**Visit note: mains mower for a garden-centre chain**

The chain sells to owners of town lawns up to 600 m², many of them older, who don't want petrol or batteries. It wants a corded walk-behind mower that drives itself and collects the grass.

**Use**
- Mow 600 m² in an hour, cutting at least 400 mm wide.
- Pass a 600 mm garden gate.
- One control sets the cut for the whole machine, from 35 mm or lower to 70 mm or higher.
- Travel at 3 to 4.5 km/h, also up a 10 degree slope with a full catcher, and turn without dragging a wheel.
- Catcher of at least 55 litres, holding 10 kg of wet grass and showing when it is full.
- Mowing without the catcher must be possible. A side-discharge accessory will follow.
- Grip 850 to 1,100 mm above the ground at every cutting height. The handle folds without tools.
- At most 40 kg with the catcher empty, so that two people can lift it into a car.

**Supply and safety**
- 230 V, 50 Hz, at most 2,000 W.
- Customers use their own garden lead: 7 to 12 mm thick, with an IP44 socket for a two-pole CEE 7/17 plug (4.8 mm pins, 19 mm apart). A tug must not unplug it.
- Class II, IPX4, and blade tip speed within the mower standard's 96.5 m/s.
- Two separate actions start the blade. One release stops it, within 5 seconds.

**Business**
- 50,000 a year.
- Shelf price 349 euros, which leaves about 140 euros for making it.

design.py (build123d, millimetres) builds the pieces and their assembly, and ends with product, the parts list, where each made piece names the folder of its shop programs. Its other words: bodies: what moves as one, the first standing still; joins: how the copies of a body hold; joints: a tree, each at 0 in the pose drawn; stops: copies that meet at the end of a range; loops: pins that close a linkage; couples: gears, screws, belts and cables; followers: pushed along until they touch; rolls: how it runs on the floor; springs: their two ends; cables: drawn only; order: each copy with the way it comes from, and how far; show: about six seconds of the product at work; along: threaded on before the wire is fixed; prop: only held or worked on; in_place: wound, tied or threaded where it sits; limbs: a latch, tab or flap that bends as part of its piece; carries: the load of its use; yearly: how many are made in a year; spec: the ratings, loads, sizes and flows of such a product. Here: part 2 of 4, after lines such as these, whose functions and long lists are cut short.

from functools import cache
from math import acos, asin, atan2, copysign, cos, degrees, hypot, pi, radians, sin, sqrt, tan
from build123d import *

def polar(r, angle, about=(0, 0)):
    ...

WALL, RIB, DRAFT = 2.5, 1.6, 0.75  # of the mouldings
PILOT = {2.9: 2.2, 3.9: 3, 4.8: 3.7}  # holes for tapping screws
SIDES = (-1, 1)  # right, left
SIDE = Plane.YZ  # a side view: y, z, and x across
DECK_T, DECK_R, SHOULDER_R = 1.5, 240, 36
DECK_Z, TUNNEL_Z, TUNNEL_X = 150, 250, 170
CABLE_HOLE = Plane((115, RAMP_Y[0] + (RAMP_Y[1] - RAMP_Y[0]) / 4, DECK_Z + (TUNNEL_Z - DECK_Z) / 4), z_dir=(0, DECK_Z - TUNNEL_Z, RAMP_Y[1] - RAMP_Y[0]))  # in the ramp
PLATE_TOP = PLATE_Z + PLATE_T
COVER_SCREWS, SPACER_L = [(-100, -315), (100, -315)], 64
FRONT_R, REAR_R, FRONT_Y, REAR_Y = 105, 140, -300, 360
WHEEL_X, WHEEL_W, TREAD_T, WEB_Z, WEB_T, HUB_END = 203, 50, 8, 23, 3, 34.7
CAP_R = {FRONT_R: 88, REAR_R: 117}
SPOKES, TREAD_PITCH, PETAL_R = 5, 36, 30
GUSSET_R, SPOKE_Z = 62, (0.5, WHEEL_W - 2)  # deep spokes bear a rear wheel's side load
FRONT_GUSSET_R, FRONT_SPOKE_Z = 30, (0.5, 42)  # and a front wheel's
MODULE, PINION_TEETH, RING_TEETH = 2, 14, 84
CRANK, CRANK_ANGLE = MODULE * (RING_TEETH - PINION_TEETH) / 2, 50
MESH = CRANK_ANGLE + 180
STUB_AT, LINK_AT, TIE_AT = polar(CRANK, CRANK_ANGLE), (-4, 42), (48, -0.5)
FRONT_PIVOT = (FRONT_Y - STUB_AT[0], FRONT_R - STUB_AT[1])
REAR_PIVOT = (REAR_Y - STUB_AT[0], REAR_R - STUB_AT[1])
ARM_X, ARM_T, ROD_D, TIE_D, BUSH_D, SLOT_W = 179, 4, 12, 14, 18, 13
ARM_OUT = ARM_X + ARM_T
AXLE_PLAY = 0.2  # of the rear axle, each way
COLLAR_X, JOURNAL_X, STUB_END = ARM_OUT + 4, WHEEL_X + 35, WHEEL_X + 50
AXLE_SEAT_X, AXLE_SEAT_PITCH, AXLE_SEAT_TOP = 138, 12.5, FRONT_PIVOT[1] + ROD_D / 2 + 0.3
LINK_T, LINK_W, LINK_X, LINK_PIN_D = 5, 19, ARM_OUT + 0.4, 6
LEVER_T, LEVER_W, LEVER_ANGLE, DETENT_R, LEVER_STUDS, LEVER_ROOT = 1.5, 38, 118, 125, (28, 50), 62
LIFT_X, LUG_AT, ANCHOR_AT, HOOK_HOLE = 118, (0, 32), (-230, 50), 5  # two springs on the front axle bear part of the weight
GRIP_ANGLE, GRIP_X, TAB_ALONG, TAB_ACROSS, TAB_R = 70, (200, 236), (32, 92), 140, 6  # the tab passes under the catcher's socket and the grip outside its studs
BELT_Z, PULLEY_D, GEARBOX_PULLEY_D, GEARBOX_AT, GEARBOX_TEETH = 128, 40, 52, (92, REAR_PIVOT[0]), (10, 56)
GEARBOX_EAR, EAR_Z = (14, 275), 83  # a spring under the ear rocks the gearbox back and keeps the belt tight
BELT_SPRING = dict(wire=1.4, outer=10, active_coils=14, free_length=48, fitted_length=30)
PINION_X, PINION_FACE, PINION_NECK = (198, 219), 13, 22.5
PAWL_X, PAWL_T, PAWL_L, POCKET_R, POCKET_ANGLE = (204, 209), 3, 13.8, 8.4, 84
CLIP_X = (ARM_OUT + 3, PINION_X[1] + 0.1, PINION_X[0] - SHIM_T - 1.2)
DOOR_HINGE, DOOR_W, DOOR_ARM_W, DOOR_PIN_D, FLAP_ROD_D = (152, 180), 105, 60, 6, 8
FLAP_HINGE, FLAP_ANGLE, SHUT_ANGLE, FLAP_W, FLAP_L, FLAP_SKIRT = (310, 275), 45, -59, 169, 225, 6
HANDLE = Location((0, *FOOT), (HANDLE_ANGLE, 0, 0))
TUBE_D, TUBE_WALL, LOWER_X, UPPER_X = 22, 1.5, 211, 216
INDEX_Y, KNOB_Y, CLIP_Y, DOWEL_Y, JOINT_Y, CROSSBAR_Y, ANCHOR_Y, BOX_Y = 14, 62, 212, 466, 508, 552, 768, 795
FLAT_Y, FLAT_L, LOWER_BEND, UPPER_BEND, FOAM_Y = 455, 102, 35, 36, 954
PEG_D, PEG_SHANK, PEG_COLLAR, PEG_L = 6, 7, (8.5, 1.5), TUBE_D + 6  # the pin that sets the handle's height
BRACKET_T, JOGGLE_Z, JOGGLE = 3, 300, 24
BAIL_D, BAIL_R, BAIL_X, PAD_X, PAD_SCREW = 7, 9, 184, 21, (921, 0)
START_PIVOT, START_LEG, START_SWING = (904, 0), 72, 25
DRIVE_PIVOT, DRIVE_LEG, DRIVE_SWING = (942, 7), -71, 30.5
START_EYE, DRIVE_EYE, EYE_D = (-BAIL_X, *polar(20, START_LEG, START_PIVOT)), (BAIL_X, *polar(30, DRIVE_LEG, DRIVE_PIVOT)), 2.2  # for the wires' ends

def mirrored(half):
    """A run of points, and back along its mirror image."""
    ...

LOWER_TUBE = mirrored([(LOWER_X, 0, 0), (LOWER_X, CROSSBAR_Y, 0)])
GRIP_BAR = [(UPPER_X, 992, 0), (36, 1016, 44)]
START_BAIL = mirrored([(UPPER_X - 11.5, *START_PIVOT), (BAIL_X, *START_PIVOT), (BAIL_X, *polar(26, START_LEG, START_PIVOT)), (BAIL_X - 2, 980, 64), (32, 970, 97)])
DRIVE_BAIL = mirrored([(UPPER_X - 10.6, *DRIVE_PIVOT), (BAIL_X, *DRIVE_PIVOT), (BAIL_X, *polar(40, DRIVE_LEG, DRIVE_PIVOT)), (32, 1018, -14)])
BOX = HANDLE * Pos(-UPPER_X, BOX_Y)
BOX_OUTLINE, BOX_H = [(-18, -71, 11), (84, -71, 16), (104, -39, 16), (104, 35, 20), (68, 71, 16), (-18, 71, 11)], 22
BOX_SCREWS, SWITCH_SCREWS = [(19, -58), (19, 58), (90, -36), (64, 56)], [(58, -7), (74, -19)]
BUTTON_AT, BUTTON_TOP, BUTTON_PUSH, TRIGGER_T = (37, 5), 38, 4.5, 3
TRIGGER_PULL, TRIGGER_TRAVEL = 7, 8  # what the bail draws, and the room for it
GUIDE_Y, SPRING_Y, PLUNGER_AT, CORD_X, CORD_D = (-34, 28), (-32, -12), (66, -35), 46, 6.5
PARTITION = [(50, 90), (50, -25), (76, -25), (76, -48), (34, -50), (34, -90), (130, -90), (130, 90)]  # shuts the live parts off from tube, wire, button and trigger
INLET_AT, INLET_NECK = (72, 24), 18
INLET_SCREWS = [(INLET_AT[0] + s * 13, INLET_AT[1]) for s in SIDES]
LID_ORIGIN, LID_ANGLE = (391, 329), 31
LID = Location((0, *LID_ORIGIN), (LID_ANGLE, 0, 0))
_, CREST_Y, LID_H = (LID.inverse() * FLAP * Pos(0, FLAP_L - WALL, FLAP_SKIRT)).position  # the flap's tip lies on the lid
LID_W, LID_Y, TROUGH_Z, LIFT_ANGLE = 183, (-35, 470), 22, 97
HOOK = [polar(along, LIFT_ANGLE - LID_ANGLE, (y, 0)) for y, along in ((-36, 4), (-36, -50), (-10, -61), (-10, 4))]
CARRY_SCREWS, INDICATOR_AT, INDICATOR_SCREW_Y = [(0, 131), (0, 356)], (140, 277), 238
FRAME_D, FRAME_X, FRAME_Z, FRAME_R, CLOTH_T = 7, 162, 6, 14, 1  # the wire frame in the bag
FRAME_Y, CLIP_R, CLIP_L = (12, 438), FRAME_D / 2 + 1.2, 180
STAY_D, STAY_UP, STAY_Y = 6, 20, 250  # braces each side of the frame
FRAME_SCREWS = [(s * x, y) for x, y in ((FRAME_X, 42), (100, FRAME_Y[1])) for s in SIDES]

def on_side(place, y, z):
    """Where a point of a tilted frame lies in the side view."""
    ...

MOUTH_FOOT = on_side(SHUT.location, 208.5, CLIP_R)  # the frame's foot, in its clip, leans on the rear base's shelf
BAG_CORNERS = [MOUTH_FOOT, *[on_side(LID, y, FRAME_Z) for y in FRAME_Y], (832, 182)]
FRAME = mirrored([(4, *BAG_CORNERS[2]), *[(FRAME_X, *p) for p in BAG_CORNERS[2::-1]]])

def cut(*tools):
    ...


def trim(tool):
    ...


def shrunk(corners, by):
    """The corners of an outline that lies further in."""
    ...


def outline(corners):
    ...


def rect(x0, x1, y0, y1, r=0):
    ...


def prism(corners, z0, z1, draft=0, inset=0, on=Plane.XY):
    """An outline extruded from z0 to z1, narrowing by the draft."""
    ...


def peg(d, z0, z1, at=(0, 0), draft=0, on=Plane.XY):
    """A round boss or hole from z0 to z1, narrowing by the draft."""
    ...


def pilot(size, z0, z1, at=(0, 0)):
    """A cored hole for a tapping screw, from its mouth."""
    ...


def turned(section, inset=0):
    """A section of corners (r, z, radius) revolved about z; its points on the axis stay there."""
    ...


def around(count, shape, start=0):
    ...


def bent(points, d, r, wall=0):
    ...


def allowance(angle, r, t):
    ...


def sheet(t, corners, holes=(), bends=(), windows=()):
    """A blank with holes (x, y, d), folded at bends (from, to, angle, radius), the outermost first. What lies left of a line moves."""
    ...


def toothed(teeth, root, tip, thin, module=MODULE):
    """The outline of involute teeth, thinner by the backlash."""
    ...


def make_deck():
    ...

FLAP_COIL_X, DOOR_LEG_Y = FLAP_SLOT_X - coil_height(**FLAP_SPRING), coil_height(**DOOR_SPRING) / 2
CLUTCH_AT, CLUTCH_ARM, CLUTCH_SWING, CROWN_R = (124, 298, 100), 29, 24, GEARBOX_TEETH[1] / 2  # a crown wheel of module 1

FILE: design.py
def make_clutch_lever():
    with BuildPart() as lever:
        add([peg(6, -9.8, 1, on=SIDE), prism(rect(-6, 6, -6, CLUTCH_ARM + 5, 5), 0.3, 3.3, on=SIDE)])
        cut(peg(EYE_D, 0, 4, (0, CLUTCH_ARM), on=SIDE))
    return lever.part


def make_adjuster():
    return hexagon(8, 14, 22) + peg(6, -6, 14) - peg(2.5, -6, 22) - peg(4.2, 16, 22)

def make_cross_shaft():
    x, teeth = GEARBOX_AT[0] + GEARBOX_TEETH[0] / 2, GEARBOX_TEETH[1]
    tooth = prism(mirrored([(1.1, x + 1.3), (0.37, x - 0.7)]), CROWN_R - 1.5, CROWN_R + 1.5, on=SIDE)
    with BuildPart() as shaft:
        add([peg(ROD_D - 0.06, -PINION_X[1] - 3.5, PINION_X[1] + 3.5), peg(2 * CROWN_R + 4, x + 1.25, x + 5)])
        add(around(teeth, tooth, 90 - MESH + 180 / teeth))
        cut(*[turned(rect(4.5, 7, s * x, s * (x + 1.15))) for x in CLIP_X for s in SIDES])
        cut(*[prism(rect(-7, 7, -PAWL_T / 2 - 0.05, PAWL_T / 2 + 0.05), s * (PAWL_X[0] - 0.05), s * (PAWL_X[1] + 0.05)) for s in SIDES])
    return shaft.part


PEAK = (ROD_D / 2, PAWL_T / 2)  # of a ramp, just clear of the shaft
PAWL = dict(t=PAWL_T, corners=rect(PEAK[0] - 0.05 - PAWL_L, PEAK[0] - 0.05, *PAWL_X, 1))


def make_drive_pin():
    """The pawl of a freewheel: it slides to and fro through the shaft."""
    return sheet(**PAWL)


def ratchet(side, z0):
    """Three pockets. The pawl drives on their steep ends; when the wheel runs ahead, each ramp pushes it across into the pocket opposite."""
    peak, steep = degrees(atan2(PEAK[1], PEAK[0])), degrees(asin(PEAK[1] / POCKET_R))
    edges = []
    for turn in (180, 60, -60):
        arc = [polar(POCKET_R, side * (turn + a)) for a in (steep, peak - POCKET_ANGLE / 2, peak - POCKET_ANGLE)]
        start, end = (polar(hypot(*PEAK), side * (turn + peak - a)) for a in (0, 120))
        edges += [Edge.make_line(start, arc[0]), Edge.make_three_point_arc(*arc), Edge.make_line(arc[2], end)]
    return Pos(0, 0, z0) * Solid.extrude(Face(Wire(edges)), (0, 0, PAWL_X[1] + 0.2 - z0))


def make_pinion(side):
    """Along z, at its distance from the middle of the mower."""
    (z0, z1), pitch = PINION_X, MODULE * PINION_TEETH / 2
    with BuildPart() as pinion:
        add(Pos(0, 0, z1 - PINION_FACE) * Solid.extrude(Face(toothed(PINION_TEETH, pitch - 1.25 * MODULE, pitch + MODULE, 0.15)), (0, 0, PINION_FACE)))
        add(peg(PINION_NECK, z0, z1))
        cut(peg(ROD_D, z0, z1), ratchet(side, z0))
    return pinion.part


def make_right_pinion():
    return make_pinion(-1)


def make_left_pinion():
    return make_pinion(1)


BUSH_FLANGE, BUSH_KEY = 24, rect(-20, 0, 0.1 - SLOT_W / 2, SLOT_W / 2 - 0.1)


def make_bush():
    """Its key fills the slot of the rear arm, so that it can't turn there."""
    with BuildPart() as bush:
        add([peg(BUSH_D, TUNNEL_X - 1, ARM_OUT), peg(BUSH_FLANGE, ARM_OUT, ARM_OUT + 2), peg(BUSH_FLANGE, ARM_X, ARM_OUT) & prism(BUSH_KEY, ARM_X, ARM_OUT)])
        cut(peg(ROD_D, 160, 200))
    return bush.part


def make_spacer_ring():
    """One inside each rear arm, so that a side load does not draw the detent pin"""
    return turned(rect(BUSH_D / 2 + 0.15, BUSH_D / 2 + 3.5, TUNNEL_X + BRACKET_T + AXLE_PLAY, ARM_X))


# ---- Axles and height lever

FRONT_ARM = dict(t=ARM_T, corners=shrunk([(0, 0, 0.01), (*STUB_AT, 0.01), (*LINK_AT, 0.01)], -13), holes=[(0, 0, ROD_D + 0.1), (*STUB_AT, 10.1), (*LINK_AT, LINK_PIN_D + 0.2)])
REAR_ARM = dict(  # its slot passes over the cross shaft
    t=ARM_T, corners=[(-20, -SLOT_W / 2, 2), (-18, -19, 8), (63, -13, 12), (59, 69, 12), (-38, 55, 10), (-20, SLOT_W / 2, 2), (0, SLOT_W / 2), (0, -SLOT_W / 2)],
    holes=[(0, 0, BUSH_D + 0.1), (*TIE_AT, TIE_D + 0.1), (*STUB_AT, 10.1), (*LINK_AT, LINK_PIN_D + 0.2), *[(*polar(r, LEVER_ANGLE), 5) for r in LEVER_STUDS]])


def make_front_arm():
    return sheet(**FRONT_ARM)


def make_rear_arm():
    return sheet(**REAR_ARM)


SPRING_LUG = dict(  # its nose takes a hook of the spring
    t=3, holes=[(0, 0, ROD_D + 0.1), (*LUG_AT, HOOK_HOLE)],
    corners=[(-12, -12, 11), (12, -12, 11), (12, 10, 8), (-4, 18, 2), (-2.5, 26, 2), (5, 24, 5), (8, 36.5, 5), (-14, 42, 14), (-17, 14, 20)])
SPRING_ANCHOR = dict(
    t=3, holes=[(0, 0, HOOK_HOLE)],
    corners=[(-14, PLATE_TOP - ANCHOR_AT[1], 1), (12, PLATE_TOP - ANCHOR_AT[1], 1), (12, 3, 6), (-4.5, 8, 5), (-8, -4.5, 5), (0, -7, 2), (-2, -14, 2), (-14, -14, 3)])
LIFT_FROM = Vector(0, *FRONT_PIVOT) + Vector(0, *LUG_AT)
LIFT_LINE = Vector(0, *ANCHOR_AT) - LIFT_FROM
LIFT_SPRING = dict(wire=2.8, outer=24, active_coils=14, free_length=72, fitted_length=round(LIFT_LINE.length))


def make_spring_lug():
    return sheet(**SPRING_LUG)


def make_spring_anchor():
    return sheet(**SPRING_ANCHOR)


def make_lift_spring():
    return coil(**LIFT_SPRING)


def make_axle_rod():
    return peg(ROD_D, -ARM_OUT, ARM_OUT)


def make_tie_rod():
    # Joins the rear arms
    return peg(TIE_D, -ARM_OUT, ARM_OUT)


STUB = [(0, ARM_X), (5, ARM_X), (5, ARM_OUT), (9, ARM_OUT), (9, COLLAR_X), (ROD_D / 2, COLLAR_X), (ROD_D / 2, JOURNAL_X), (4, JOURNAL_X), (4, STUB_END), (0, STUB_END)]


def make_stub():
    return turned(STUB)


def make_axle_seat():
    # About the front axle, reaching out along +x to its arm
    top, floor, r, end = AXLE_SEAT_TOP - FRONT_PIVOT[1], PLATE_TOP - FRONT_PIVOT[1], ROD_D / 2 + 0.15, ARM_X - AXLE_SEAT_X - 0.4
    trough = [(-r - 0.15, 10), (-r, -r, r - 0.1), (r, -r, r - 0.1), (r + 0.15, 10)]
    with BuildPart() as seat:
        add(prism(trough, -12, 50, inset=-WALL, on=SIDE))
        trim(prism(rect(-10, end, -20, 20), top, -12, DRAFT))
        add([peg(10, top, floor, (0, s * AXLE_SEAT_PITCH), DRAFT) for s in SIDES])
        add([prism(rect(-1.5, 1.5, -9, 9), -4, floor, DRAFT), prism(rect(-9, 18, -1.5, 1.5), -r - 1, floor, DRAFT)])
        cut(prism(trough, -20, 60, on=SIDE), *[peg(5.2, top, floor, (0, s * AXLE_SEAT_PITCH), -0.5) for s in SIDES])
    return seat.part


CLAMP_PLATE = dict(t=3, corners=rect(-9, 9, -19.5, 19.5, 6), holes=[(0, s * AXLE_SEAT_PITCH, 5.3) for s in SIDES])


def make_clamp_plate():
    return sheet(**CLAMP_PLATE)


LINK_EYES = [(p[0] + LINK_AT[0], p[1] + LINK_AT[1]) for p in (FRONT_PIVOT, REAR_PIVOT)]


def link():
    knees, e = [(-313, 149, 20), (0, 190, 20)], 0.01
    front, rear = ((Vector(p) - Vector(k[:2])).normalized() for p, k in zip(LINK_EYES, knees))
    side = lambda p, way, s: (p[0] - s * e * way.Y, p[1] + s * e * way.X, e / 2)
    spine = [side(LINK_EYES[0], front, -1), *[(y, z + e, r) for y, z, r in knees], side(LINK_EYES[1], rear, 1),
             side(LINK_EYES[1], rear, -1), *[(y, z - e, r) for y, z, r in knees[::-1]], side(LINK_EYES[0], front, 1)]
    return dict(t=LINK_T, corners=shrunk(spine, -LINK_W / 2), holes=[(*p, LINK_PIN_D + 0.2) for p in LINK_EYES])


def make_link():
    return sheet(**link())


LINK_PIN_GROOVE = (ARM_X - 0.95, ARM_X - 0.2)  # for a DIN 6799 clip of 5
LINK_PIN = [(0, ARM_X - 3), (3, ARM_X - 3), (3, LINK_X + LINK_T + 0.1), (5, LINK_X + LINK_T + 0.1), (5, LINK_X + LINK_T + 2.1), (0, LINK_X + LINK_T + 2.1)]


def make_link_pin():
    with BuildPart() as pin:
        add(turned(LINK_PIN))
        cut(turned(rect(2.5, 4, *LINK_PIN_GROOVE)))
    return pin.part


LEVER = SIDE.location * Pos(*REAR_PIVOT, -ARM_OUT - LEVER_T) * Rot(0, 0, LEVER_ANGLE - 90)  # y along the leaf
GRIP = Rot(0, 0, GRIP_ANGLE - LEVER_ANGLE + 90)  # on the lever, x along the grip
GRIP_FLOOR, GRIP_SCREW_UP = ARM_OUT + LEVER_T - GRIP_X[1] + WALL, 7
GRIP_SCREW = Plane((sum(TAB_ALONG) / 2, TAB_ACROSS - LEVER_T / 2 - 2.2, GRIP_FLOOR + GRIP_SCREW_UP), (1, 0, 0), (0, -1, 0)).location  # across the tab


def lever():
    """A leaf on the right rear arm. Pulled outward, it draws its pin from the bracket."""
    zone, by_grip = allowance(90, TAB_R, LEVER_T), lambda x, y, *r: (*tuple((GRIP * Pos(x, y)).position)[:2], *r)
    line = TAB_ACROSS - TAB_R - LEVER_T / 2 + zone / 2
    end, (x0, x1) = line + zone / 2 - GRIP_FLOOR - TAB_R, TAB_ALONG
    head = [(x1, line - 14, 6), (x1, end, 2), (x0, end, 2), (x0, line - 9, 2), (8, line - 9, 5), (8, line - 28, 5)]
    w = LEVER_W / 2  # wide enough not to twist under the mower's weight
    corners = [(-w, 18, 5), (w, 18, 5), (w, 135, 12), *[by_grip(*c) for c in head], (-w, 107, 10)]
    holes = [(0, r, 5.3) for r in (*LEVER_STUDS, DETENT_R)] + [by_grip((x0 + x1) / 2, end - GRIP_SCREW_UP, 4.3)]
    return dict(t=LEVER_T, corners=corners, holes=holes, bends=[(by_grip(x0 - 2, line), by_grip(x1 + 2, line), -90, TAB_R)])


def make_lever():
    return sheet(**lever())


def grip_screw_hole():
    return GRIP_SCREW * (peg(4.3, -9, 0) + peg(8.5, 0, 90))


def make_lever_grip():
    z0, z1 = (ARM_OUT + LEVER_T - x for x in GRIP_X)
    corners = [(14, 120, 12), (134, 120, 10), (140, 152, 12), (22, 160, 14)]
    slot = rect(*TAB_ALONG, TAB_ACROSS - LEVER_T / 2, TAB_ACROSS + LEVER_T / 2)

    def form(inset):
        body = prism(corners, z0 + inset, z1 + inset, 1.5, inset)
        return body.fillet(8 - inset, body.faces().sort_by(Axis.Z)[0].edges())

    with BuildPart() as grip:
        add(form(0))
        cut(form(WALL))
        add(prism(slot, GRIP_FLOOR - 1, GRIP_FLOOR + 14, 0.5, -2.3))
        cut(prism(slot, GRIP_FLOOR, GRIP_FLOOR + 15, -0.5), grip_screw_hole())
    return grip.part


DETENT_PIN = [(0, TUNNEL_X + 0.1), (3.7, TUNNEL_X + 0.1), (4, TUNNEL_X + 0.4), (4, ARM_OUT), (2.5, ARM_OUT), (2.5, ARM_OUT + 9), (0, ARM_OUT + 9)]


def make_detent_pin():
    return turned(DETENT_PIN)


# ---- Wheels: z outward from the inner face

def rim_face(radius):
    r = radius - TREAD_T
    return [(r - 0.4, 0), (r, WHEEL_W / 2), (r - 0.4, WHEEL_W)]

def make_hub(radius, boss_from):
    r, web = radius - TREAD_T - 3, WEB_Z + WEB_T
    with BuildPart() as hub:
        add(turned([(6.1, WEB_Z), (6.1 + (WEB_Z - boss_from) / 110, boss_from), (9, boss_from), (9.5, WEB_Z), (r - 0.4, WEB_Z), (r, 0), *rim_face(radius), (r, WHEEL_W), (r - 0.4, web), (9.5, web), (9.3, HUB_END), (6.22, HUB_END)]))
        add(around(SPOKES, prism(rect(8, r + 1, -1.2, 1.2), web - 1, HUB_END - 1, DRAFT), 180 / SPOKES))
        cut(*around(SPOKES, prism(rect(PETAL_R - 4.5, PETAL_R + 0.5, -5.5, 5.5), WEB_Z, web)))  # for the cap's hooks
    return hub.part

def make_front_hub():
    """Its spokes are deepest next to the hub, where the side load bends them most."""
    r, (z0, z1) = FRONT_R - TREAD_T - 2, FRONT_SPOKE_Z
    spoke = prism([(8, z0), (FRONT_GUSSET_R, WEB_Z), (r, WEB_Z), (r, HUB_END - 1), (FRONT_GUSSET_R, z1), (8, HUB_END - 1)], -5, 5, on=Plane.XZ)
    with BuildPart() as hub:
        add(make_hub(FRONT_R, COLLAR_X - WHEEL_X + 0.3))
        add([half for z in (0, WHEEL_W) for half in around(SPOKES, spoke & prism(rect(0, FRONT_R, -1.2, 1.2), WEB_Z + WEB_T - 1, z, DRAFT), 180 / SPOKES)])
        petal = [(40, -7, 4), (80, -22, 6), (80, 22, 6), (40, 7, 4)]
        add(around(SPOKES, prism(petal, WEB_Z + 1, WEB_Z - 8, DRAFT) - prism(petal, WEB_Z + 1, WEB_Z - 8, -DRAFT, 2.2)))
    return hub.part


def make_rear_hub():
    """Its spokes run from the whole length of the hub, past the pinion, to the outer half of the rim."""
    pitch, r, (z0, z1) = MODULE * RING_TEETH / 2, REAR_R - TREAD_T - 2, SPOKE_Z
    spoke = prism([(8, z0), (GUSSET_R, WEB_Z), (r, WEB_Z), (r, z1), (GUSSET_R, z1), (8, HUB_END - 1)], -5, 5, on=Plane.XZ)
    spaces = lambda z, more: Pos(0, 0, z) * toothed(RING_TEETH, pitch - 0.7 * MODULE + more, pitch + 1.25 * MODULE + more, -0.15 - 1.4 * more)
    with BuildPart() as hub:
        add(make_hub(REAR_R, 0))
        add([half for z in (0, WHEEL_W) for half in around(SPOKES, spoke & prism(rect(0, REAR_R, -WEB_T / 2, WEB_T / 2), WEB_Z + 1, z, DRAFT), 180 / SPOKES)])
        add(peg(2 * pitch + 11, WEB_Z + 1, 3, draft=DRAFT) - Solid.make_loft([spaces(WEB_Z + 1, -0.1), spaces(3, 0.15)], ruled=True))  # ring gear
    return hub.part


def make_tyre(radius):
    middle, count = WHEEL_W / 2, round(2 * pi * radius / TREAD_PITCH)
    notch = [(-8, -1), (8, -1), (6, 7, 2), (-6, 21, 1), (-4, 8, 2)]
    with BuildPart() as tyre:
        add(turned([*rim_face(radius), (radius - 5, WHEEL_W, 1), (radius - 0.6, WHEEL_W - 7, 12), (radius, middle), (radius - 0.6, 7, 12), (radius - 5, 0, 1)]))
        tool = prism(notch, radius - 3.6, radius + 2, on=SIDE)
        cut(*around(count, tool), *around(count, tool.mirror(Plane.XY.offset(middle)), 180 / count))
    return tyre.part


def make_front_tyre():
    return make_tyre(FRONT_R)


def make_rear_tyre():
    return make_tyre(REAR_R)


def make_cap(radius):
    """Five petals, with a hook under the tip of each, and a sunk diamond between them."""
    r, edge, z = CAP_R[radius], radius - TREAD_T - 0.6, WHEEL_W
    face = [(0, z + 9), (20, z + 9, 3), (24, z + 6, 2), (r - 8, z + 2.5, 2), (r - 5, z + 5, 1), (r - 1, z + 5, 1), (r + 1, z + WALL), (edge, z + WALL)]
    back = [(edge, z), (r - 1, z), (r - 2.5, z + WALL), (r - 4, z + WALL), (r - 7, z), (23, z + 3.5), (19, z + 6.5), (0, z + 6.5)]
    petal = [(PETAL_R, -5), (0.62 * r, -0.19 * r, 0.4 * r), (r - 13, -0.17 * r, 3), (r - 13, 0.17 * r, 3), (0.62 * r, 0.19 * r, 0.4 * r), (PETAL_R, 5)]
    diamond = [(0.36 * r, 0, 1), (0.68 * r, -0.11 * r, 2), (r - 11, 0, 1), (0.68 * r, 0.11 * r, 2)]
    dish = Pos(24, 0, z + 6) * Rot(0, degrees(atan2(3.5, r - 32)), 0) * Pos(-24, 0, 0)
    hook = [(PETAL_R - 3.2, z + 4), (PETAL_R - 2, WEB_Z - 4), (PETAL_R - 0.4, WEB_Z - 4), (PETAL_R + 1.2, WEB_Z - 0.6), (PETAL_R + 1.2, WEB_Z - 0.1), (PETAL_R + 0.4, WEB_Z - 0.1), (PETAL_R, z), (PETAL_R, z + 4)]
    with BuildPart() as cap:
        add(turned(face + back))
        cut(*around(SPOKES, prism(petal, z - 1, z + 10)), *around(SPOKES, dish * prism(diamond, -0.9, 3, -8), 180 / SPOKES))
        add(around(SPOKES, prism(hook, -6, 6, on=Plane.XZ) & prism(rect(0, 50, -4, 4), z + 5, 10, DRAFT)))
    return cap.part


def make_front_cap():
    return make_cap(FRONT_R)


def make_rear_cap():
    return make_cap(REAR_R)


def make_gear_cover():
    # Keeps grass out of a rear wheel's teeth; the pinion's neck passes through it
    z0, edge = COLLAR_X - WHEEL_X, REAR_R - TREAD_T - 5
    with BuildPart() as cover:
        add(turned([(6.1, z0), (9, z0), (9.3, -2.8), (edge, -2.8), (edge - 0.2, 6), (edge - 2.2, 6), (edge - 2.5, -0.3), (6.1, -0.3)]))
        cut(peg(PINION_NECK + 1, -5, 5, (CRANK, 0)))
    return cover.part


# ---- Handle

def make_lower_handle():
    with BuildPart() as handle:
        add(bent(LOWER_TUBE, TUBE_D, LOWER_BEND, TUBE_WALL))
        cut(*[peg(d, -230, 230, (y, 0), on=SIDE) for y, d in LOWER_HOLES], *[peg(6.2, s * LOWER_X, s * 230, (DOWEL_Y, 0), on=SIDE) for s in SIDES])
    return handle.part


LOWER_HOLES = [(INDEX_Y, PEG_SHANK + 0.2), (KNOB_Y, 8.5), (JOINT_Y, 8.5)]
FLAT_W, FLAT_X = pi * (TUBE_D - TUBE_WALL) / 2 + TUBE_WALL, UPPER_X + TUBE_D / 2 - 2 * TUBE_WALL


def make_upper_handle():
    y0, y1, r = FLAT_Y + FLAT_L, FLAT_Y + FLAT_L + 1.2 * TUBE_D, TUBE_D / 2
    with BuildPart() as handle:
        add(bent(mirrored([(UPPER_X, y1, 0), *GRIP_BAR]), TUBE_D, UPPER_BEND, TUBE_WALL))
        flat, tube = rect(FLAT_X, FLAT_X + 2 * TUBE_WALL, -FLAT_W / 2, FLAT_W / 2, TUBE_WALL), rect(UPPER_X - r, UPPER_X + r, -r, r, r)
        neck = lambda inset: Solid.make_loft([Plane.XZ.offset(-y) * outline(shrunk(c, inset)) for y, c in ((y0, flat), (y1, tube))], ruled=True)
        end = prism(flat, -FLAT_Y, -y0, on=Plane.XZ) + neck(0)
        add([end, end.mirror(SIDE)])
        cut(*[peg(d, -230, 230, at, on=SIDE) for at, d in (((DOWEL_Y, 0), 6), ((JOINT_Y, 0), 8.5), (PAD_SCREW, 4.2))])
        cut(peg(4.2, 0, 230, (ANCHOR_Y, 0), on=SIDE), peg(4.2, -20, 20, (-UPPER_X, BOX_Y)))
    return handle.part


def make_foam_grip():
    return bent(mirrored([(UPPER_X, FOAM_Y, 0), *GRIP_BAR]), TUBE_D + 5, UPPER_BEND, 3)


def make_tube_plug():
    return turned([(0, -3), (TUBE_D / 2, -3, 2), (TUBE_D / 2, 0), (TUBE_D / 2 - TUBE_WALL + 0.2, 0), (TUBE_D / 2 - TUBE_WALL + 0.2, 9), (0, 9)])


def channel(y0, y1, w, z0, z1):
    """Two lips, w apart, that rise from z0 to z1."""
    return [prism(rect(s * w / 2, s * (w / 2 + WALL + 0.3), y0, y1), z0, z1, DRAFT) for s in SIDES]


def make_foot_seat():
    """Two of them hold each foot of the handle; the tube's axis is y."""
    r, (collar, deep) = TUBE_D / 2, PEG_COLLAR
    with BuildPart() as seat:
        add(prism(rect(-r - 3.5, r + 3.5, -6, 112, 3), 1, r + 3, 2))
        chamfer(seat.faces().sort_by(Axis.Z)[-1].edges(), 1.5)
        cut(prism(rect(-r - 0.3, r + 0.3, -3.4, 120), 0, r, 1))
        cut(*[peg(d, 0, 20, (0, y)) for y, d in LOWER_HOLES[:2]], peg(collar + 0.2, PEG_L / 2 - deep, 20, (0, INDEX_Y)))
    return seat.part


INDEX_PIN = [(0, -PEG_L), (PEG_SHANK / 2, -PEG_L), (PEG_SHANK / 2, -PEG_COLLAR[1]), (PEG_COLLAR[0] / 2, -PEG_COLLAR[1]), (PEG_COLLAR[0] / 2, 0), (PEG_D / 2, 0), (PEG_D / 2, 4), (0, 4)]
PEG_SLOT, PEG_TAPPED, PEG_DRILLED = (1.2, 2.8), 13, 15.5


def make_index_pin():
    """It goes through both walls of the handle's foot, and its screw draws a washer onto its end.
    Its collar lies in the foot seat; its nose stands in a hole of the bracket, and leaves it when the knob is slackened by four turns"""
    (w, floor), end = PEG_SLOT, INDEX_PIN[0][1]
    with BuildPart() as pin:
        add(turned(INDEX_PIN))
        cut(peg(5, end, end + PEG_TAPPED), peg(4.2, end, end + PEG_DRILLED), prism(rect(-PEG_D, PEG_D, -w / 2, w / 2), floor, 5))
    return pin.part


def make_saddle():
    """Between the lower tube and the upper one's flat end; the bolt and a stud through it carry the bending."""
    z0, z1, w, ends = TUBE_D / 2, FLAT_X - LOWER_X, FLAT_W / 2 + WALL + 0.4, (FLAT_Y - JOINT_Y, 28)
    with BuildPart() as saddle:
        add(prism(rect(-w, w, *ends), z0, z1))
        add(channel(*ends, TUBE_D, z0, 0) + channel(*ends, FLAT_W + 0.2, z1, z1 + 2 * TUBE_WALL))
        cut(peg(8.5, 0, 20), peg(6.4, 0, 20, (0, DOWEL_Y - JOINT_Y)))
    return saddle.part


KNOB_H, KNOB_FLOOR = 29, 4


def make_knob():
    star = [c for a in range(0, 360, 90) for c in ((*polar(30, a - 17), 5), (*polar(30, a + 17), 5), (*polar(17.5, a + 45), 9))]
    mouth = [polar(13.2 / sqrt(3), a) for a in range(0, 360, 60)]
    with BuildPart() as knob:
        add(prism(star, 12, KNOB_H, 2))
        fillet(knob.faces().sort_by(Axis.Z)[-1].edges(), 2)
        cut(prism(star, 12, KNOB_H - WALL, 2, WALL))
        add(peg(19.5, 0, KNOB_H - 1, draft=-DRAFT))
        cut(hexagon(12.92, KNOB_FLOOR, KNOB_FLOOR + 6), prism(mouth, KNOB_FLOOR + 6, KNOB_H + 1, -0.5), peg(8.4, 0, KNOB_FLOOR))  # grips an ISO 4032 M8 nut
    return knob.part


CLIP_EYE = 16.5


def make_cable_clip():
    """The tube's axis is z."""
    with BuildPart() as clip:
        add([peg(TUBE_D + 3, -7, 7, draft=0.5), peg(11.5, -7, 3, (0, CLIP_EYE), 0.5)])
        cut(peg(TUBE_D - 0.3, -7, 7, draft=-0.5), peg(8.4, 4, -8, (0, CLIP_EYE), 0.5), prism(rect(-8.7, 8.7, -20, 0), -7, 7, -0.5))
    return clip.part


def tube_block(corners, bosses):
    """A hollow pad on the inner side of a tube, whose axis is y; bosses (x, y, hole) go through it."""
    with BuildPart() as block:
        add(prism(corners, 5.5, PAD_X, 1.5))
        cut(prism(corners, 4.5, PAD_X - WALL, 1.5, WALL) - [peg(d + 4, 0, PAD_X, (x, y), -DRAFT) for x, y, d in bosses])
        cut(peg(TUBE_D, -99, 99, on=Plane.XZ), *[peg(d, PAD_X, 0, (x, y), -0.5) for x, y, d in bosses])
    return block.part


ANCHOR_EYE, ANCHOR_HOLES = (-8, 14), (2.5, 4.1)


def make_cable_anchor():
    """The sheath passes its front wall and ends on its rear one."""
    with BuildPart() as anchor:
        add(tube_block(rect(-15, 13, -22, 14, 4), [(0, 0, 4.2)]))
        cut(*[peg(d, 0, s * 30, ANCHOR_EYE, on=Plane.XZ) for s, d in zip(SIDES, ANCHOR_HOLES)])
    return anchor.part


def make_bail_plate(side):
    """Both bails turn in it and fall back on its ribs. z points inward from the tube's axis."""
    local = lambda y, z, *rest: (side * z, y - PAD_SCREW[0], *rest)
    ribs = [[polar(BAIL_D / 2 + off, leg + turn, polar(along, leg, pivot)) for along, off, _ in rect(6, 18, -0.1, 3.9)] for pivot, leg, turn in ((START_PIVOT, START_LEG, 90), (DRIVE_PIVOT, DRIVE_LEG, -90))]
    corners = [local(*c) for c in ((892, -13, 4), (920, -13, 4), (932, -16, 4), (953, -16, 4), (953, 17, 4), (920, 17, 4), (912, 21, 4), (892, 21, 4))]
    with BuildPart() as plate:
        add(tube_block(corners, [local(*START_PIVOT, BAIL_D + 0.3), local(*DRIVE_PIVOT, BAIL_D + 0.3), local(*PAD_SCREW, 4.2)]))
        add([prism([local(*p) for p in rib], PAD_X - 1, PAD_X + 14, 0.5) for rib in ribs])
    return plate.part


def make_right_bail_plate():
    return make_bail_plate(-1)


def make_left_bail_plate():
    return make_bail_plate(1)


def bail(points, eye):
    with BuildPart() as wire:
        add(bent(points, BAIL_D, BAIL_R))
        cut(peg(EYE_D, eye[0] - BAIL_D, eye[0] + BAIL_D, eye[1:], on=SIDE))
    return wire.part


def make_start_bail():
    return bail(START_BAIL, START_EYE)


def make_drive_bail():
    return bail(DRIVE_BAIL, DRIVE_EYE)


# ---- Switch box

def partition(way):
    return prism(PARTITION, 0, way * 30, -0.5, -0.8) - prism(PARTITION, 0, way * 30, 0.5, 0.8)


def seam(z, outer, inner):
    """A ring along the rim: the lower shell's lip, or its rebate in the upper one."""
    return prism(BOX_OUTLINE, 0, z, 0.5, outer) - prism(BOX_OUTLINE, 0, z, -0.5, inner)


def box_shell(way):
    def form(inset):
        body = prism(BOX_OUTLINE, 0, way * (BOX_H - inset), 3, inset)
        return body.fillet(8 - inset, body.faces().sort_by(Axis.Z)[-(way > 0)].edges())

    brace = prism(rect(CORD_X - RIB / 2, CORD_X + RIB / 2, -75, -63), way * BOX_H, 0, 0.5)  # ties the cord's grip to the end wall
    with BuildPart() as shell:
        add(form(0))
        add([peg(29, s * 68, s * 75, on=Plane.XZ) & prism(rect(-20, 20, -75, 75), 0, way * 20, 3) for s in SIDES])
        cut(form(WALL) - partition(way) - brace - peg(8 if way > 0 else 12, way * 9, way * BOX_H, draft=-DRAFT))  # bosses for a screw through the tube
        add(prism(rect(CORD_X - 7, CORD_X + 7, -64, -62), way * (BOX_H - 1), 0, 0.5))  # grips the motor's cord
        cut(peg(TUBE_D, -80, 80, on=Plane.XZ), peg(CORD_D - 1, 58, 66, (CORD_X, 0), on=Plane.XZ), peg(CORD_D - 0.3, 66, 80, (CORD_X, 0), on=Plane.XZ))
        cut(peg(6.4, 20, 30, (PLUNGER_AT[0], 0), on=Plane.XZ))
    return shell.part


CLEAT_NOTCH, TUBE_SCREW_Z = [(-70, -24), (-62, -26), (-47, -24, 5), (-47, -38, 5), (-62, -36), (-70, -38)], -19  # for a lead of 7 to 12 mm


def make_lower_shell():
    (x, y), floor, t = BUTTON_AT, -BOX_H + 1, TRIGGER_T / 2
    spine = prism(rect(x - RIB / 2, x + RIB / 2, SPRING_Y[1] + 1, GUIDE_Y[1]), floor, -t - 0.1, 0.5)  # ties the spring's post and the stop pin to the ring
    with BuildPart() as shell:
        add(box_shell(-1))
        add(seam(2.5, 1.35, WALL) - prism(rect(-12, 12, -80, 80), 0, 3, -1) - prism(rect(CORD_X - 4, CORD_X + 4, -80, 0), 0, 3, -1))
        add([peg(12, 0, floor, p, -DRAFT) for p in BOX_SCREWS] + [peg(6.2, -6, floor, p, -DRAFT) for p in SWITCH_SCREWS])
        add([prism(rect(x - 8, x + 8, v - 1.2, v + 1.2), floor, -t - 0.1, DRAFT) for v in GUIDE_Y] + [peg(4, t, floor, (x, GUIDE_Y[1]), -0.5)])
        add(prism(rect(x - 4.4, x + 4.4, SPRING_Y[1] - 0.18, SPRING_Y[1] + 3), floor, 4.5, 0.5))
        add(peg(17, -t - 0.1, floor, BUTTON_AT, -0.5) + spine - peg(12.5, -t - 0.1, floor, BUTTON_AT, 0.5))  # bears the lock disc when the bail is pulled without the button
        add([prism(rect(u, u + 3.4, -66, -38), floor, floor - 26, 1) for u in (30, 66)])  # two hooks relieve the extension lead
        cut(prism(CLEAT_NOTCH, 25, 80, on=SIDE), *[peg(5, -BOX_H - 1, floor + 2, (u, -57)) for u in (5, 58)])  # their notches, and a drain for each room
        cut(peg(INLET_NECK + 0.4, -BOX_H, floor + 2, INLET_AT), *[peg(4.2, -BOX_H, floor + 2, p) for p in INLET_SCREWS])
        cut(*[peg(8, -3, -BOX_H - 1, p, -DRAFT) for p in BOX_SCREWS], *[peg(4.2, -4, 1, p) for p in BOX_SCREWS])
        cut(*[pilot(2.9, -6, -BOX_H + WALL, p) for p in SWITCH_SCREWS], peg(8, TUBE_SCREW_Z, -BOX_H - 1, draft=-DRAFT), peg(4.2, -9, TUBE_SCREW_Z, draft=-0.5))
    return shell.part


WIRE_AT, WIRE_HOLE = (BUTTON_AT[0], 12), 2.5


def make_upper_shell():
    roof, t = BOX_H - 1, TRIGGER_T / 2
    hump = [(48, 16, 7), (95, 6, 7), (95, 32, 12), (66, 62, 10), (48, 62, 7)]
    with BuildPart() as shell:
        add(box_shell(1))
        add(prism(hump, roof, BOX_H + 7, 25))
        cut(prism(hump, roof - 3, BOX_H + 7 - WALL, 25, 0.9) - partition(1), seam(2.7, 1.15, 3))
        cut(prism(rect(52, 92, -52, 0, 6), BOX_H + 1, BOX_H - 0.7), prism(rect(36.4, 37.6, -66, -10), BOX_H + 1, BOX_H - 0.6))
        add([peg(7.5, 0, roof + 6.5 * (x == 64), (x, y), -DRAFT) for x, y in BOX_SCREWS] + [prism(rect(BUTTON_AT[0] - 6, BUTTON_AT[0] + 6, y - 1.2, y + 1.2), roof, t + 0.2, DRAFT) for y in GUIDE_Y])
        add([peg(11, t, roof, BUTTON_AT, -DRAFT), peg(20, roof, BOX_H + 7, BUTTON_AT, DRAFT)])
        cut(peg(15, BOX_H, BOX_H + 8, BUTTON_AT, -DRAFT), peg(6.5, 0, BOX_H, BUTTON_AT), *[pilot(3.9, 0, BOX_H - WALL + 7 * (x == 64), (x, y)) for x, y in BOX_SCREWS])
        cut(peg(WIRE_HOLE, -64, -80, WIRE_AT, on=Plane.XZ), pilot(3.9, 9, BOX_H - WALL))
    return shell.part


def make_trigger():
    """The bail's wire draws it onto the switch, once the button's disc has left its keyhole. Its cheeks bear a hard squeeze against that lock."""
    (x, y), (u, v), t = BUTTON_AT, PLUNGER_AT, TRIGGER_T / 2
    cheeks = prism(rect(x - 10, x + 10, -30, 45), t, 16, 0.5) - prism(rect(x - 7.3, x + 7.3, -40, 41), t, 16, -0.5)
    with BuildPart() as trigger:
        add(prism([(x - 10, v - 10, 2), (u + 6, v - 10, 2), (u + 6, v, 2), (x + 10, v, 2), (x + 10, 45, 0), (x - 10, 45, 0)], -t, t))
        add(cheeks & prism([(-26, t), (50, t), (50, 16), (-4, 16)], 0, 60, on=SIDE))
        cut(peg(12.5, -t, t, BUTTON_AT), prism(rect(x - 3.3, x + 3.3, y - TRIGGER_TRAVEL - 3.3, y, 3), -t, t), prism(rect(x - 0.7, x + 0.7, 40, 46), WIRE_AT[1] - 1, 17, -1))
        cut(prism(rect(x - 2.25, x + 2.25, GUIDE_Y[1] - TRIGGER_TRAVEL - 2.05, GUIDE_Y[1] + 2.05, 2.1), -t, t))
        cut(prism(rect(x - 4.5, x + 4.5, SPRING_Y[0], SPRING_Y[1] + 3.5), -t, t) - prism(rect(x - 2.4, x + 2.4, SPRING_Y[0] - 1, SPRING_Y[0] + 5), -t, t))
    return trigger.part


def make_button():
    top, skirt, t = BUTTON_TOP, BOX_H + BUTTON_PUSH, TRIGGER_T / 2
    with BuildPart() as button:
        add(turned([(0, t), (2.9, t), (3.15, top - WALL), (10.6, top - WALL), (11, skirt), (13, skirt), (12.6, top, 2), (0, top)]))
        cut(pilot(2.9, t, t + 24))
    return button.part


def make_lock_disc():
    """Its skirt stands in a ring of the lower shell."""
    t = TRIGGER_T / 2
    return turned([(1.55, t), (5.9, t), (6, -t - 4), (4, -t - 4), (3.9, -t), (1.55, -t)])


BUTTON_SPRING = dict(wire=0.9, outer=12, active_coils=4, free_length=21, fitted_length=BUTTON_TOP - WALL - BOX_H)
TRIGGER_SPRING = dict(wire=0.9, outer=8, active_coils=8, free_length=27, fitted_length=SPRING_Y[1] - SPRING_Y[0])


def coil(wire, outer, fitted_length, **_):
    return turned(rect(outer / 2 - wire, outer / 2, 0, fitted_length))


def make_button_spring():
    return coil(**BUTTON_SPRING)


def make_trigger_spring():
    return coil(**TRIGGER_SPRING)


SWITCH_TABS = (59, 73)


def make_switch():
    with BuildPart() as switch:
        add(prism(rect(54, 78, -24, -2, 1), -6, 10))
        add([prism(rect(x - 2.4, x + 2.4, -3, 6), z, z + 0.8) for x in SWITCH_TABS for z in (-2, 6)])  # two poles, four tabs
        cut(peg(6.2, 24, 8, (PLUNGER_AT[0], 0), on=Plane.XZ), *[peg(3.1, -6, 10, p) for p in SWITCH_SCREWS])
    return switch.part


def make_switch_plunger():
    return peg(6, 0, 26.8 - TRIGGER_TRAVEL)


INLET, INLET_TABS, SEAL_R, SEAL_DEPTH = BOX * Pos(*INLET_AT, -BOX_H), [(s * 4.5, 4) for s in SIDES], 18.5, 1.55


def make_inlet():
    """A CEE 7/17 plug, with 4.8 mm pins 19 apart, deep in a collar that takes an IP44 garden lead's socket. It faces the ground"""
    with BuildPart() as inlet:
        add(turned([(0, 3), (INLET_NECK / 2, 3), (INLET_NECK / 2, 0), (25, 0), (25, -43), (22.5, -43), (22.5, -4), (18.25, -4), (18.25, -21.5), (0, -21.5)]))
        add([peg(4.8, -21.5, -40.5, (s * 9.5, 0)) for s in SIDES] + [prism(rect(x - 0.4, x + 0.4, y - 2.4, y + 2.4), 3, 12) for x, y in INLET_TABS])
        cut(turned(rect(SEAL_R - 1, SEAL_R + 1.7, -SEAL_DEPTH, 1)), *[peg(PILOT[3.9], 0, -13, (x - INLET_AT[0], 0)) for x, _ in INLET_SCREWS])
    return inlet.part

# ---- Catcher

LID_SKIRT, LID_SLOTS = 22, [rect(y, y + 44, -15, -9, 1) for y in range(146, 400, 98)]


def lid_walls(inset):
    return prism(rect(-LID_W - 2, LID_W + 2, -200, LID_Y[1] + 2, 62), -58, 80, 2, inset)

def lid_form(inset):
    (y0, y1), top, deep = LID_Y, LID_H - inset, LID_H - TROUGH_Z
    dish = [(0, 32, 374), (3, 48, 396), (deep / 2, 70, 428), (deep - 4, 94, 460), (deep + 1, 118, 480), (deep + 4, 140, 500)]  # under the carry handle
    pockets = [[(s * 122, y, 3), (s * 150, y + 5, 3), (s * 150, y + 31, 3), (s * 122, y + 26, 3)] for s in SIDES for y in (146, 192)] + [rect(122, 150, 244, 310, 3)]
    with BuildPart() as form:
        add(lid_walls(inset))
        trim(prism([(-200, -60), (-200, LID_H), (330, LID_H, 200), (500, 11), (500, -60)], -200, 200, inset=inset, on=SIDE))
        roof = [f for f in form.faces() if f.normal_at().Z > 0.5]
        fillet([e for f in roof for e in f.edges() if sum(e in g.edges() for g in roof) == 1], 22 - inset)
        trim(prism([(y0 - 2.2, -60), (y0 + 0.5, 11, 5), (2 * CREST_Y - y0 - 0.5, 2 * LID_H - 11), (500, 100), (500, -60)], -200, 200, inset=inset, on=SIDE))
        cut(Solid.make_loft([Pos(0, 0, TROUGH_Z + z - inset) * outline(mirrored([(w, -100, 0), (w, y, w - 12)])) for z, w, y in dish]))
        cut(*[prism(p, top - 3, LID_H + 1, -8, -inset) for p in pockets])
    return form.part


def make_lid():
    (x, y), low = INDICATOR_AT, FRAME_Z + FRAME_D / 2
    wire, middle = mirrored([(FRAME_X, -50, 0), (FRAME_X, FRAME_Y[1], FRAME_R)]), sum(FRAME_Y) / 2
    rib = prism(wire, low, LID_H, -0.5, -0.8) - prism(wire, low, LID_H, 0.5, 0.8) - prism(rect(-200, 200, -60, FRAME_Y[0]), 0, LID_H, 1)  # lies on the frame and shuts the bag
    clips = [rect(-200, 200, middle - CLIP_L / 2 - 1, middle + CLIP_L / 2 + 1), rect(-CLIP_L / 2 - 1, CLIP_L / 2 + 1, 400, 450)]
    rib -= [prism(p, 0, FRAME_Z + CLIP_R + 0.1, 1) for p in clips]
    with BuildPart() as lid:
        add(lid_form(0))
        cut(lid_form(WALL) - rib - [peg(5.8, low, LID_H, p, -0.5) for p in FRAME_SCREWS] - peg(6.5, LID_H - 9, LID_H, (-x, INDICATOR_SCREW_Y), -DRAFT))
        cut(prism([(-60, -70), (-60, 0), (90, 0), (120, -LID_SKIRT), (500, -LID_SKIRT), (500, -70)], -200, 200, on=SIDE), *[prism(p, -200, 200, on=SIDE) for p in LID_SLOTS])
        add(lid_walls(0) - lid_walls(WALL) & prism(HOOK, -200, 200, on=SIDE))
        cut(*[pilot(2.9, low, low + h, p) for p, h in zip(FRAME_SCREWS, (22, 22, 14, 14))], *[peg(5.2, 0, 30, p) for p in CARRY_SCREWS])
        cut(prism(rect(-x - 12, -x + 12, y - 22, y + 26, 3), LID_H - 5, LID_H), pilot(2.9, LID_H, LID_H - 9, (-x, INDICATOR_SCREW_Y)))
    return lid.part


FLAG_ROOT = INDICATOR_SCREW_Y - INDICATOR_AT[1] + 8


def make_indicator():
    """The air from the bag lifts it on its thin hinge until the bag is full."""
    y0 = INDICATOR_SCREW_Y - INDICATOR_AT[1]
    with BuildPart() as flag:
        add(prism(rect(-18, 18, y0 - 6, 34, 3), 0, 3))
        cut(prism(rect(-20, 20, FLAG_ROOT - 2, FLAG_ROOT + 2), 0.7, 4, -20), peg(3.1, 0, 3, (0, y0)))
        cut(*[prism(rect(x, x + 13, y, y + 25, 1.5), 2, 4) for x in (-14.5, 1.5) for y in (-23, 5)])
    return flag.part


def make_carry_handle():
    front, rear = CARRY_SCREWS
    arch = [(130, 0), (152, 104, 62), (280, 88, 130), (402, 0)]
    form = lambda inset: prism(arch, -30, 30, inset=inset, on=SIDE) & prism(rect(-19, 19, 0, 500), 0, 120, 1, inset)
    with BuildPart() as handle:
        add(form(0))
        cut(form(WALL) - peg(9, TROUGH_Z, 100, rear, -0.5))
        cut(prism(arch, -30, 30, inset=17, on=SIDE) - peg(11, 0, 100, rear), prism(rect(-30, 30, 0, 500), -10, TROUGH_Z))
        add(peg(10, TROUGH_Z, TROUGH_Z + 15, front, DRAFT) - form(WALL))
        cut(*[pilot(4.8, TROUGH_Z, TROUGH_Z + 14.5, p) for p in CARRY_SCREWS])
    return handle.part


def make_bag_frame():
    with BuildPart() as frame:
        add(bent(FRAME, FRAME_D, FRAME_R))
        cut(*[LID * peg(3.1, 0, 20, p) for p in FRAME_SCREWS])
    return frame.part


def bearing(start, end):
    return degrees(atan2(end[1] - start[1], end[0] - start[0]))


LEG_ANGLE = bearing(*BAG_CORNERS[:2])
STAY_ENDS = polar(FRAME_D / 2, LEG_ANGLE - 90, polar(STAY_UP, LEG_ANGLE, MOUTH_FOOT)), on_side(LID, STAY_Y, FRAME_Z - FRAME_D / 2)
STAY_L, STAY_ANGLE = (Vector(STAY_ENDS[1]) - Vector(STAY_ENDS[0])).length, bearing(*STAY_ENDS)
STAY_MITRES = 90 - LEG_ANGLE + STAY_ANGLE, STAY_ANGLE - LID_ANGLE - 90


def make_bag_stay():
    ends = [(x, z + x * tan(radians(mitre))) for z, mitre, run in zip((0, STAY_L), STAY_MITRES, ((-5, 5), (5, -5))) for x in run]
    return peg(STAY_D, -10, STAY_L + 10) & prism(ends, -5, 5, on=Plane.XZ)


BAG_SIDE = dict(t=CLOTH_T, corners=shrunk([(*p, 0.01) for p in BAG_CORNERS], -CLIP_R))
BAG_X = FRAME_X + CLIP_R


def bag_panel(start, end, before, after):
    """The cloth across the bag, outside the line between two of its corners, and where it lies."""
    line = Vector(0, *end) - Vector(0, *start)
    place = Pos(0, *start) * Rot(degrees(atan2(line.Z, line.Y)), 0, 0) * Pos(0, 0, -CLIP_R - CLOTH_T)
    return dict(t=CLOTH_T, corners=rect(-BAG_X - CLOTH_T, BAG_X + CLOTH_T, -before, line.length + after, 1)), place


(BAG_FLOOR, FLOOR_PLACE), (BAG_BACK, BACK_PLACE) = bag_panel(BAG_CORNERS[0], BAG_CORNERS[3], 0, CLIP_R + CLOTH_T), bag_panel(BAG_CORNERS[3], BAG_CORNERS[2], CLIP_R - 0.1, 0)
PIPING_D, PIPING_L = 7, BAG_FLOOR["corners"][2][1] - 20


def make_bag_side():
    return sheet(**BAG_SIDE)


def make_bag_floor():
    return sheet(**BAG_FLOOR)


def make_bag_back():
    return sheet(**BAG_BACK)


CLIP_SECTION = [polar(r, a) for r, turn in ((CLIP_R, 1), (FRAME_D / 2 / cos(radians(10)), -1)) for a in range(-40, 221, 20)[::turn]]


def make_bag_clip():
    # A strip sewn to the bag's edge, which snaps over the frame
    return prism(CLIP_SECTION, 0, CLIP_L)


def make_piping():
    return peg(PIPING_D, 0, PIPING_L)


# ---- Standard parts

def hexagon(across, z0, z1):
    return prism([polar(across / sqrt(3), a) for a in range(0, 360, 60)], z0, z1)


FLATS = {3: 5.5, 4: 7, 5: 8, 6: 10, 8: 13, 10: 16, 12: 18}


@cache
def bolt(d, length):
    return hexagon(FLATS[d], 0, {8: 5.3, 10: 6.4}[d]) + peg(d, 0, -length)


@cache
def screw(d, length):
    """Pan heads with a cross recess, pointed if they tap; M6 and M8 have button heads."""
    r, h = {2.9: (2.75, 2.4), 3.9: (3.7, 3.2), 4: (4, 3.1), 4.8: (4.55, 4), 5: (4.75, 3.7), 6: (5.25, 3.3), 8: (7, 4.4)}[d]
    tip = [(0.1 * d, -length), (d / 2, 0.8 * d - length)] if d in PILOT else [(d / 2, -length)]
    recess = hexagon(d / 2 + 1, h - d / 3, h) if d > 5 else prism(rect(-r / 2, r / 2, -d / 10, d / 10), h / 2, h) + prism(rect(-d / 10, d / 10, -r / 2, r / 2), h / 2, h)
    return turned([(0, -length), *tip, (d / 2, 0), (r, 0), (r, h, h * (0.85 if d > 5 else 0.5)), (0, h)]) - recess


@cache
def nut(d, lock=False):
    h, locked = {3: (2.4, 4), 4: (3.2, 5), 5: (4.7, 6.2), 6: (5.2, 7), 8: (6.8, 9.2), 12: (6, 0)}[d]
    body = hexagon(FLATS[d], 0, h)
    return (body + peg(0.94 * FLATS[d], h, locked) if lock else body) - peg(d, 0, 20)


@cache
def washer(bore, outside, t):
    return turned(rect(bore / 2, outside / 2, 0, t))


@cache
def e_clip(groove_d, outside, t):
    return washer(groove_d, outside, t) - prism([(0, -0.42 * groove_d), (outside, -0.5 * groove_d), (outside, 0.5 * groove_d), (0, 0.42 * groove_d)], 0, t)


def make_gland():
    return turned([(3.3, -8), (6, -8), (6, 5.5), (8.4, 5.5), (8.4, 22, 4), (3.3, 22)]) + (hexagon(15, 0, 3.5) - peg(7, 0, 4))


def make_foot_bolt():
    return turned([(0, -50), (4, -50), (4, 0), (9, 0), (9, 4.8, 4), (0, 4.8)]) + prism(rect(-4, 4, -4, 4), 0, -3)


def make_handle_bolt():
    """Its head is curved to the tube, so that it can't turn."""
    return turned([(0, -5), (9, -5), (9, 3.5, 6), (0, 3.5)]) - peg(TUBE_D, -10, 10, (0, -TUBE_D / 2), on=Plane.XZ) + peg(8, 0, -50)


def make_grommet():
    return turned([(2.1, -DECK_T - 1.5), (6, -DECK_T - 1.5), (6, -DECK_T), (5, -DECK_T), (5, 0), (7, 0), (7, 2, 1), (2.1, 2)])


def make_cover_spacer():
    return washer(6, 10, SPACER_L)


# ---- Assembly

def across(side, x, at, angle=0):
    """At x on that side, z pointing outward, x turned by the angle in the side view."""
    return Plane((side * x, *at), (0, *polar(1, angle)), (side, 0, 0)).location


def under(at, z):
    return Pos(*at[:2], z) * Rot(180, 0, 0)


def on_tube(x, y, way):
    return HANDLE * Pos(x, y) * Rot(0, 90 * way, 0)


def on_wire(start, end, cloth):
    """Midway along a wire of the bag's frame, open the way that the cloth pulls."""
    along = (Vector(end) - Vector(start)).normalized()
    return Plane((Vector(start) + Vector(end) - along * CLIP_L) / 2, along.cross(Vector(0, *cloth)), along).location


BAG_CLIPS = [on_wire((s * FRAME_X, *BAG_CORNERS[k]), (s * FRAME_X, *BAG_CORNERS[k + 1]), (1, -1)) for k in (0, 1) for s in SIDES]
BAG_CLIPS += [on_wire((-FRAME_X, *p), (FRAME_X, *p), tuple(Vector(BAG_CORNERS[3]) - Vector(p))[:2]) for p in BAG_CORNERS[::2]]
PADS = [(-1, PAD_SCREW[0]), (1, PAD_SCREW[0]), (1, ANCHOR_Y)]
INDICATOR = LID * Pos(-INDICATOR_AT[0], INDICATOR_AT[1], LID_H)
FRONT_WHEELS = [across(s, WHEEL_X, (FRONT_Y, FRONT_R), 185) for s in SIDES]
REAR_WHEELS = [across(s, WHEEL_X, (REAR_Y, REAR_R), MESH + 8 * 360 / RING_TEETH) for s in SIDES]
STUBS = [across(s, 0, at) for at in ((FRONT_Y, FRONT_R), (REAR_Y, REAR_R)) for s in SIDES]
KNOBS = [on_tube(s * x, y, s) for x, y in ((LOWER_X + TUBE_D / 2 + 3, KNOB_Y), (UPPER_X + TUBE_D / 2, JOINT_Y)) for s in SIDES]
BRACKET_OUT, UPPER_BRACKET_X = TUNNEL_X + BRACKET_T, TUNNEL_X + JOGGLE
FLAP_SPRING_PLACE = across(1, FLAP_COIL_X, FLAP_HINGE, -65)
DOOR_AXIS = Plane((-DOOR_HINGE[0], 0, DOOR_HINGE[1]), (-1, 0, 0), (0, 1, 0)).location
DOOR_SPRING_PLACE = DOOR_AXIS * Pos(0, 0, -DOOR_LEG_Y)
LIFT_SPRINGS = [Plane(LIFT_FROM + Vector(s * LIFT_X, 0, 0), (1, 0, 0), LIFT_LINE).location for s in SIDES]
BELT_SPRING_Z = EAR_Z - 3 - BELT_SPRING["fitted_length"]
ON_LEVER = [polar(r, LEVER_ANGLE, REAR_PIVOT) for r in (*LEVER_STUDS, DETENT_R)]

if __name__ == "__main__":
    front_hub, front_tyre, front_cap, rear_hub, rear_tyre, rear_cap = make_front_hub(), make_front_tyre(), make_front_cap(), make_rear_hub(), make_rear_tyre(), make_rear_cap()
    front_arm, rear_arm, stub, knob, foot_seat = make_front_arm(), make_rear_arm(), make_stub(), make_knob(), make_foot_seat()
    assembly = Compound(children=[
        Location() * make_deck(),  # Deck
        CABLE_HOLE.location * make_grommet(),  # Grommet
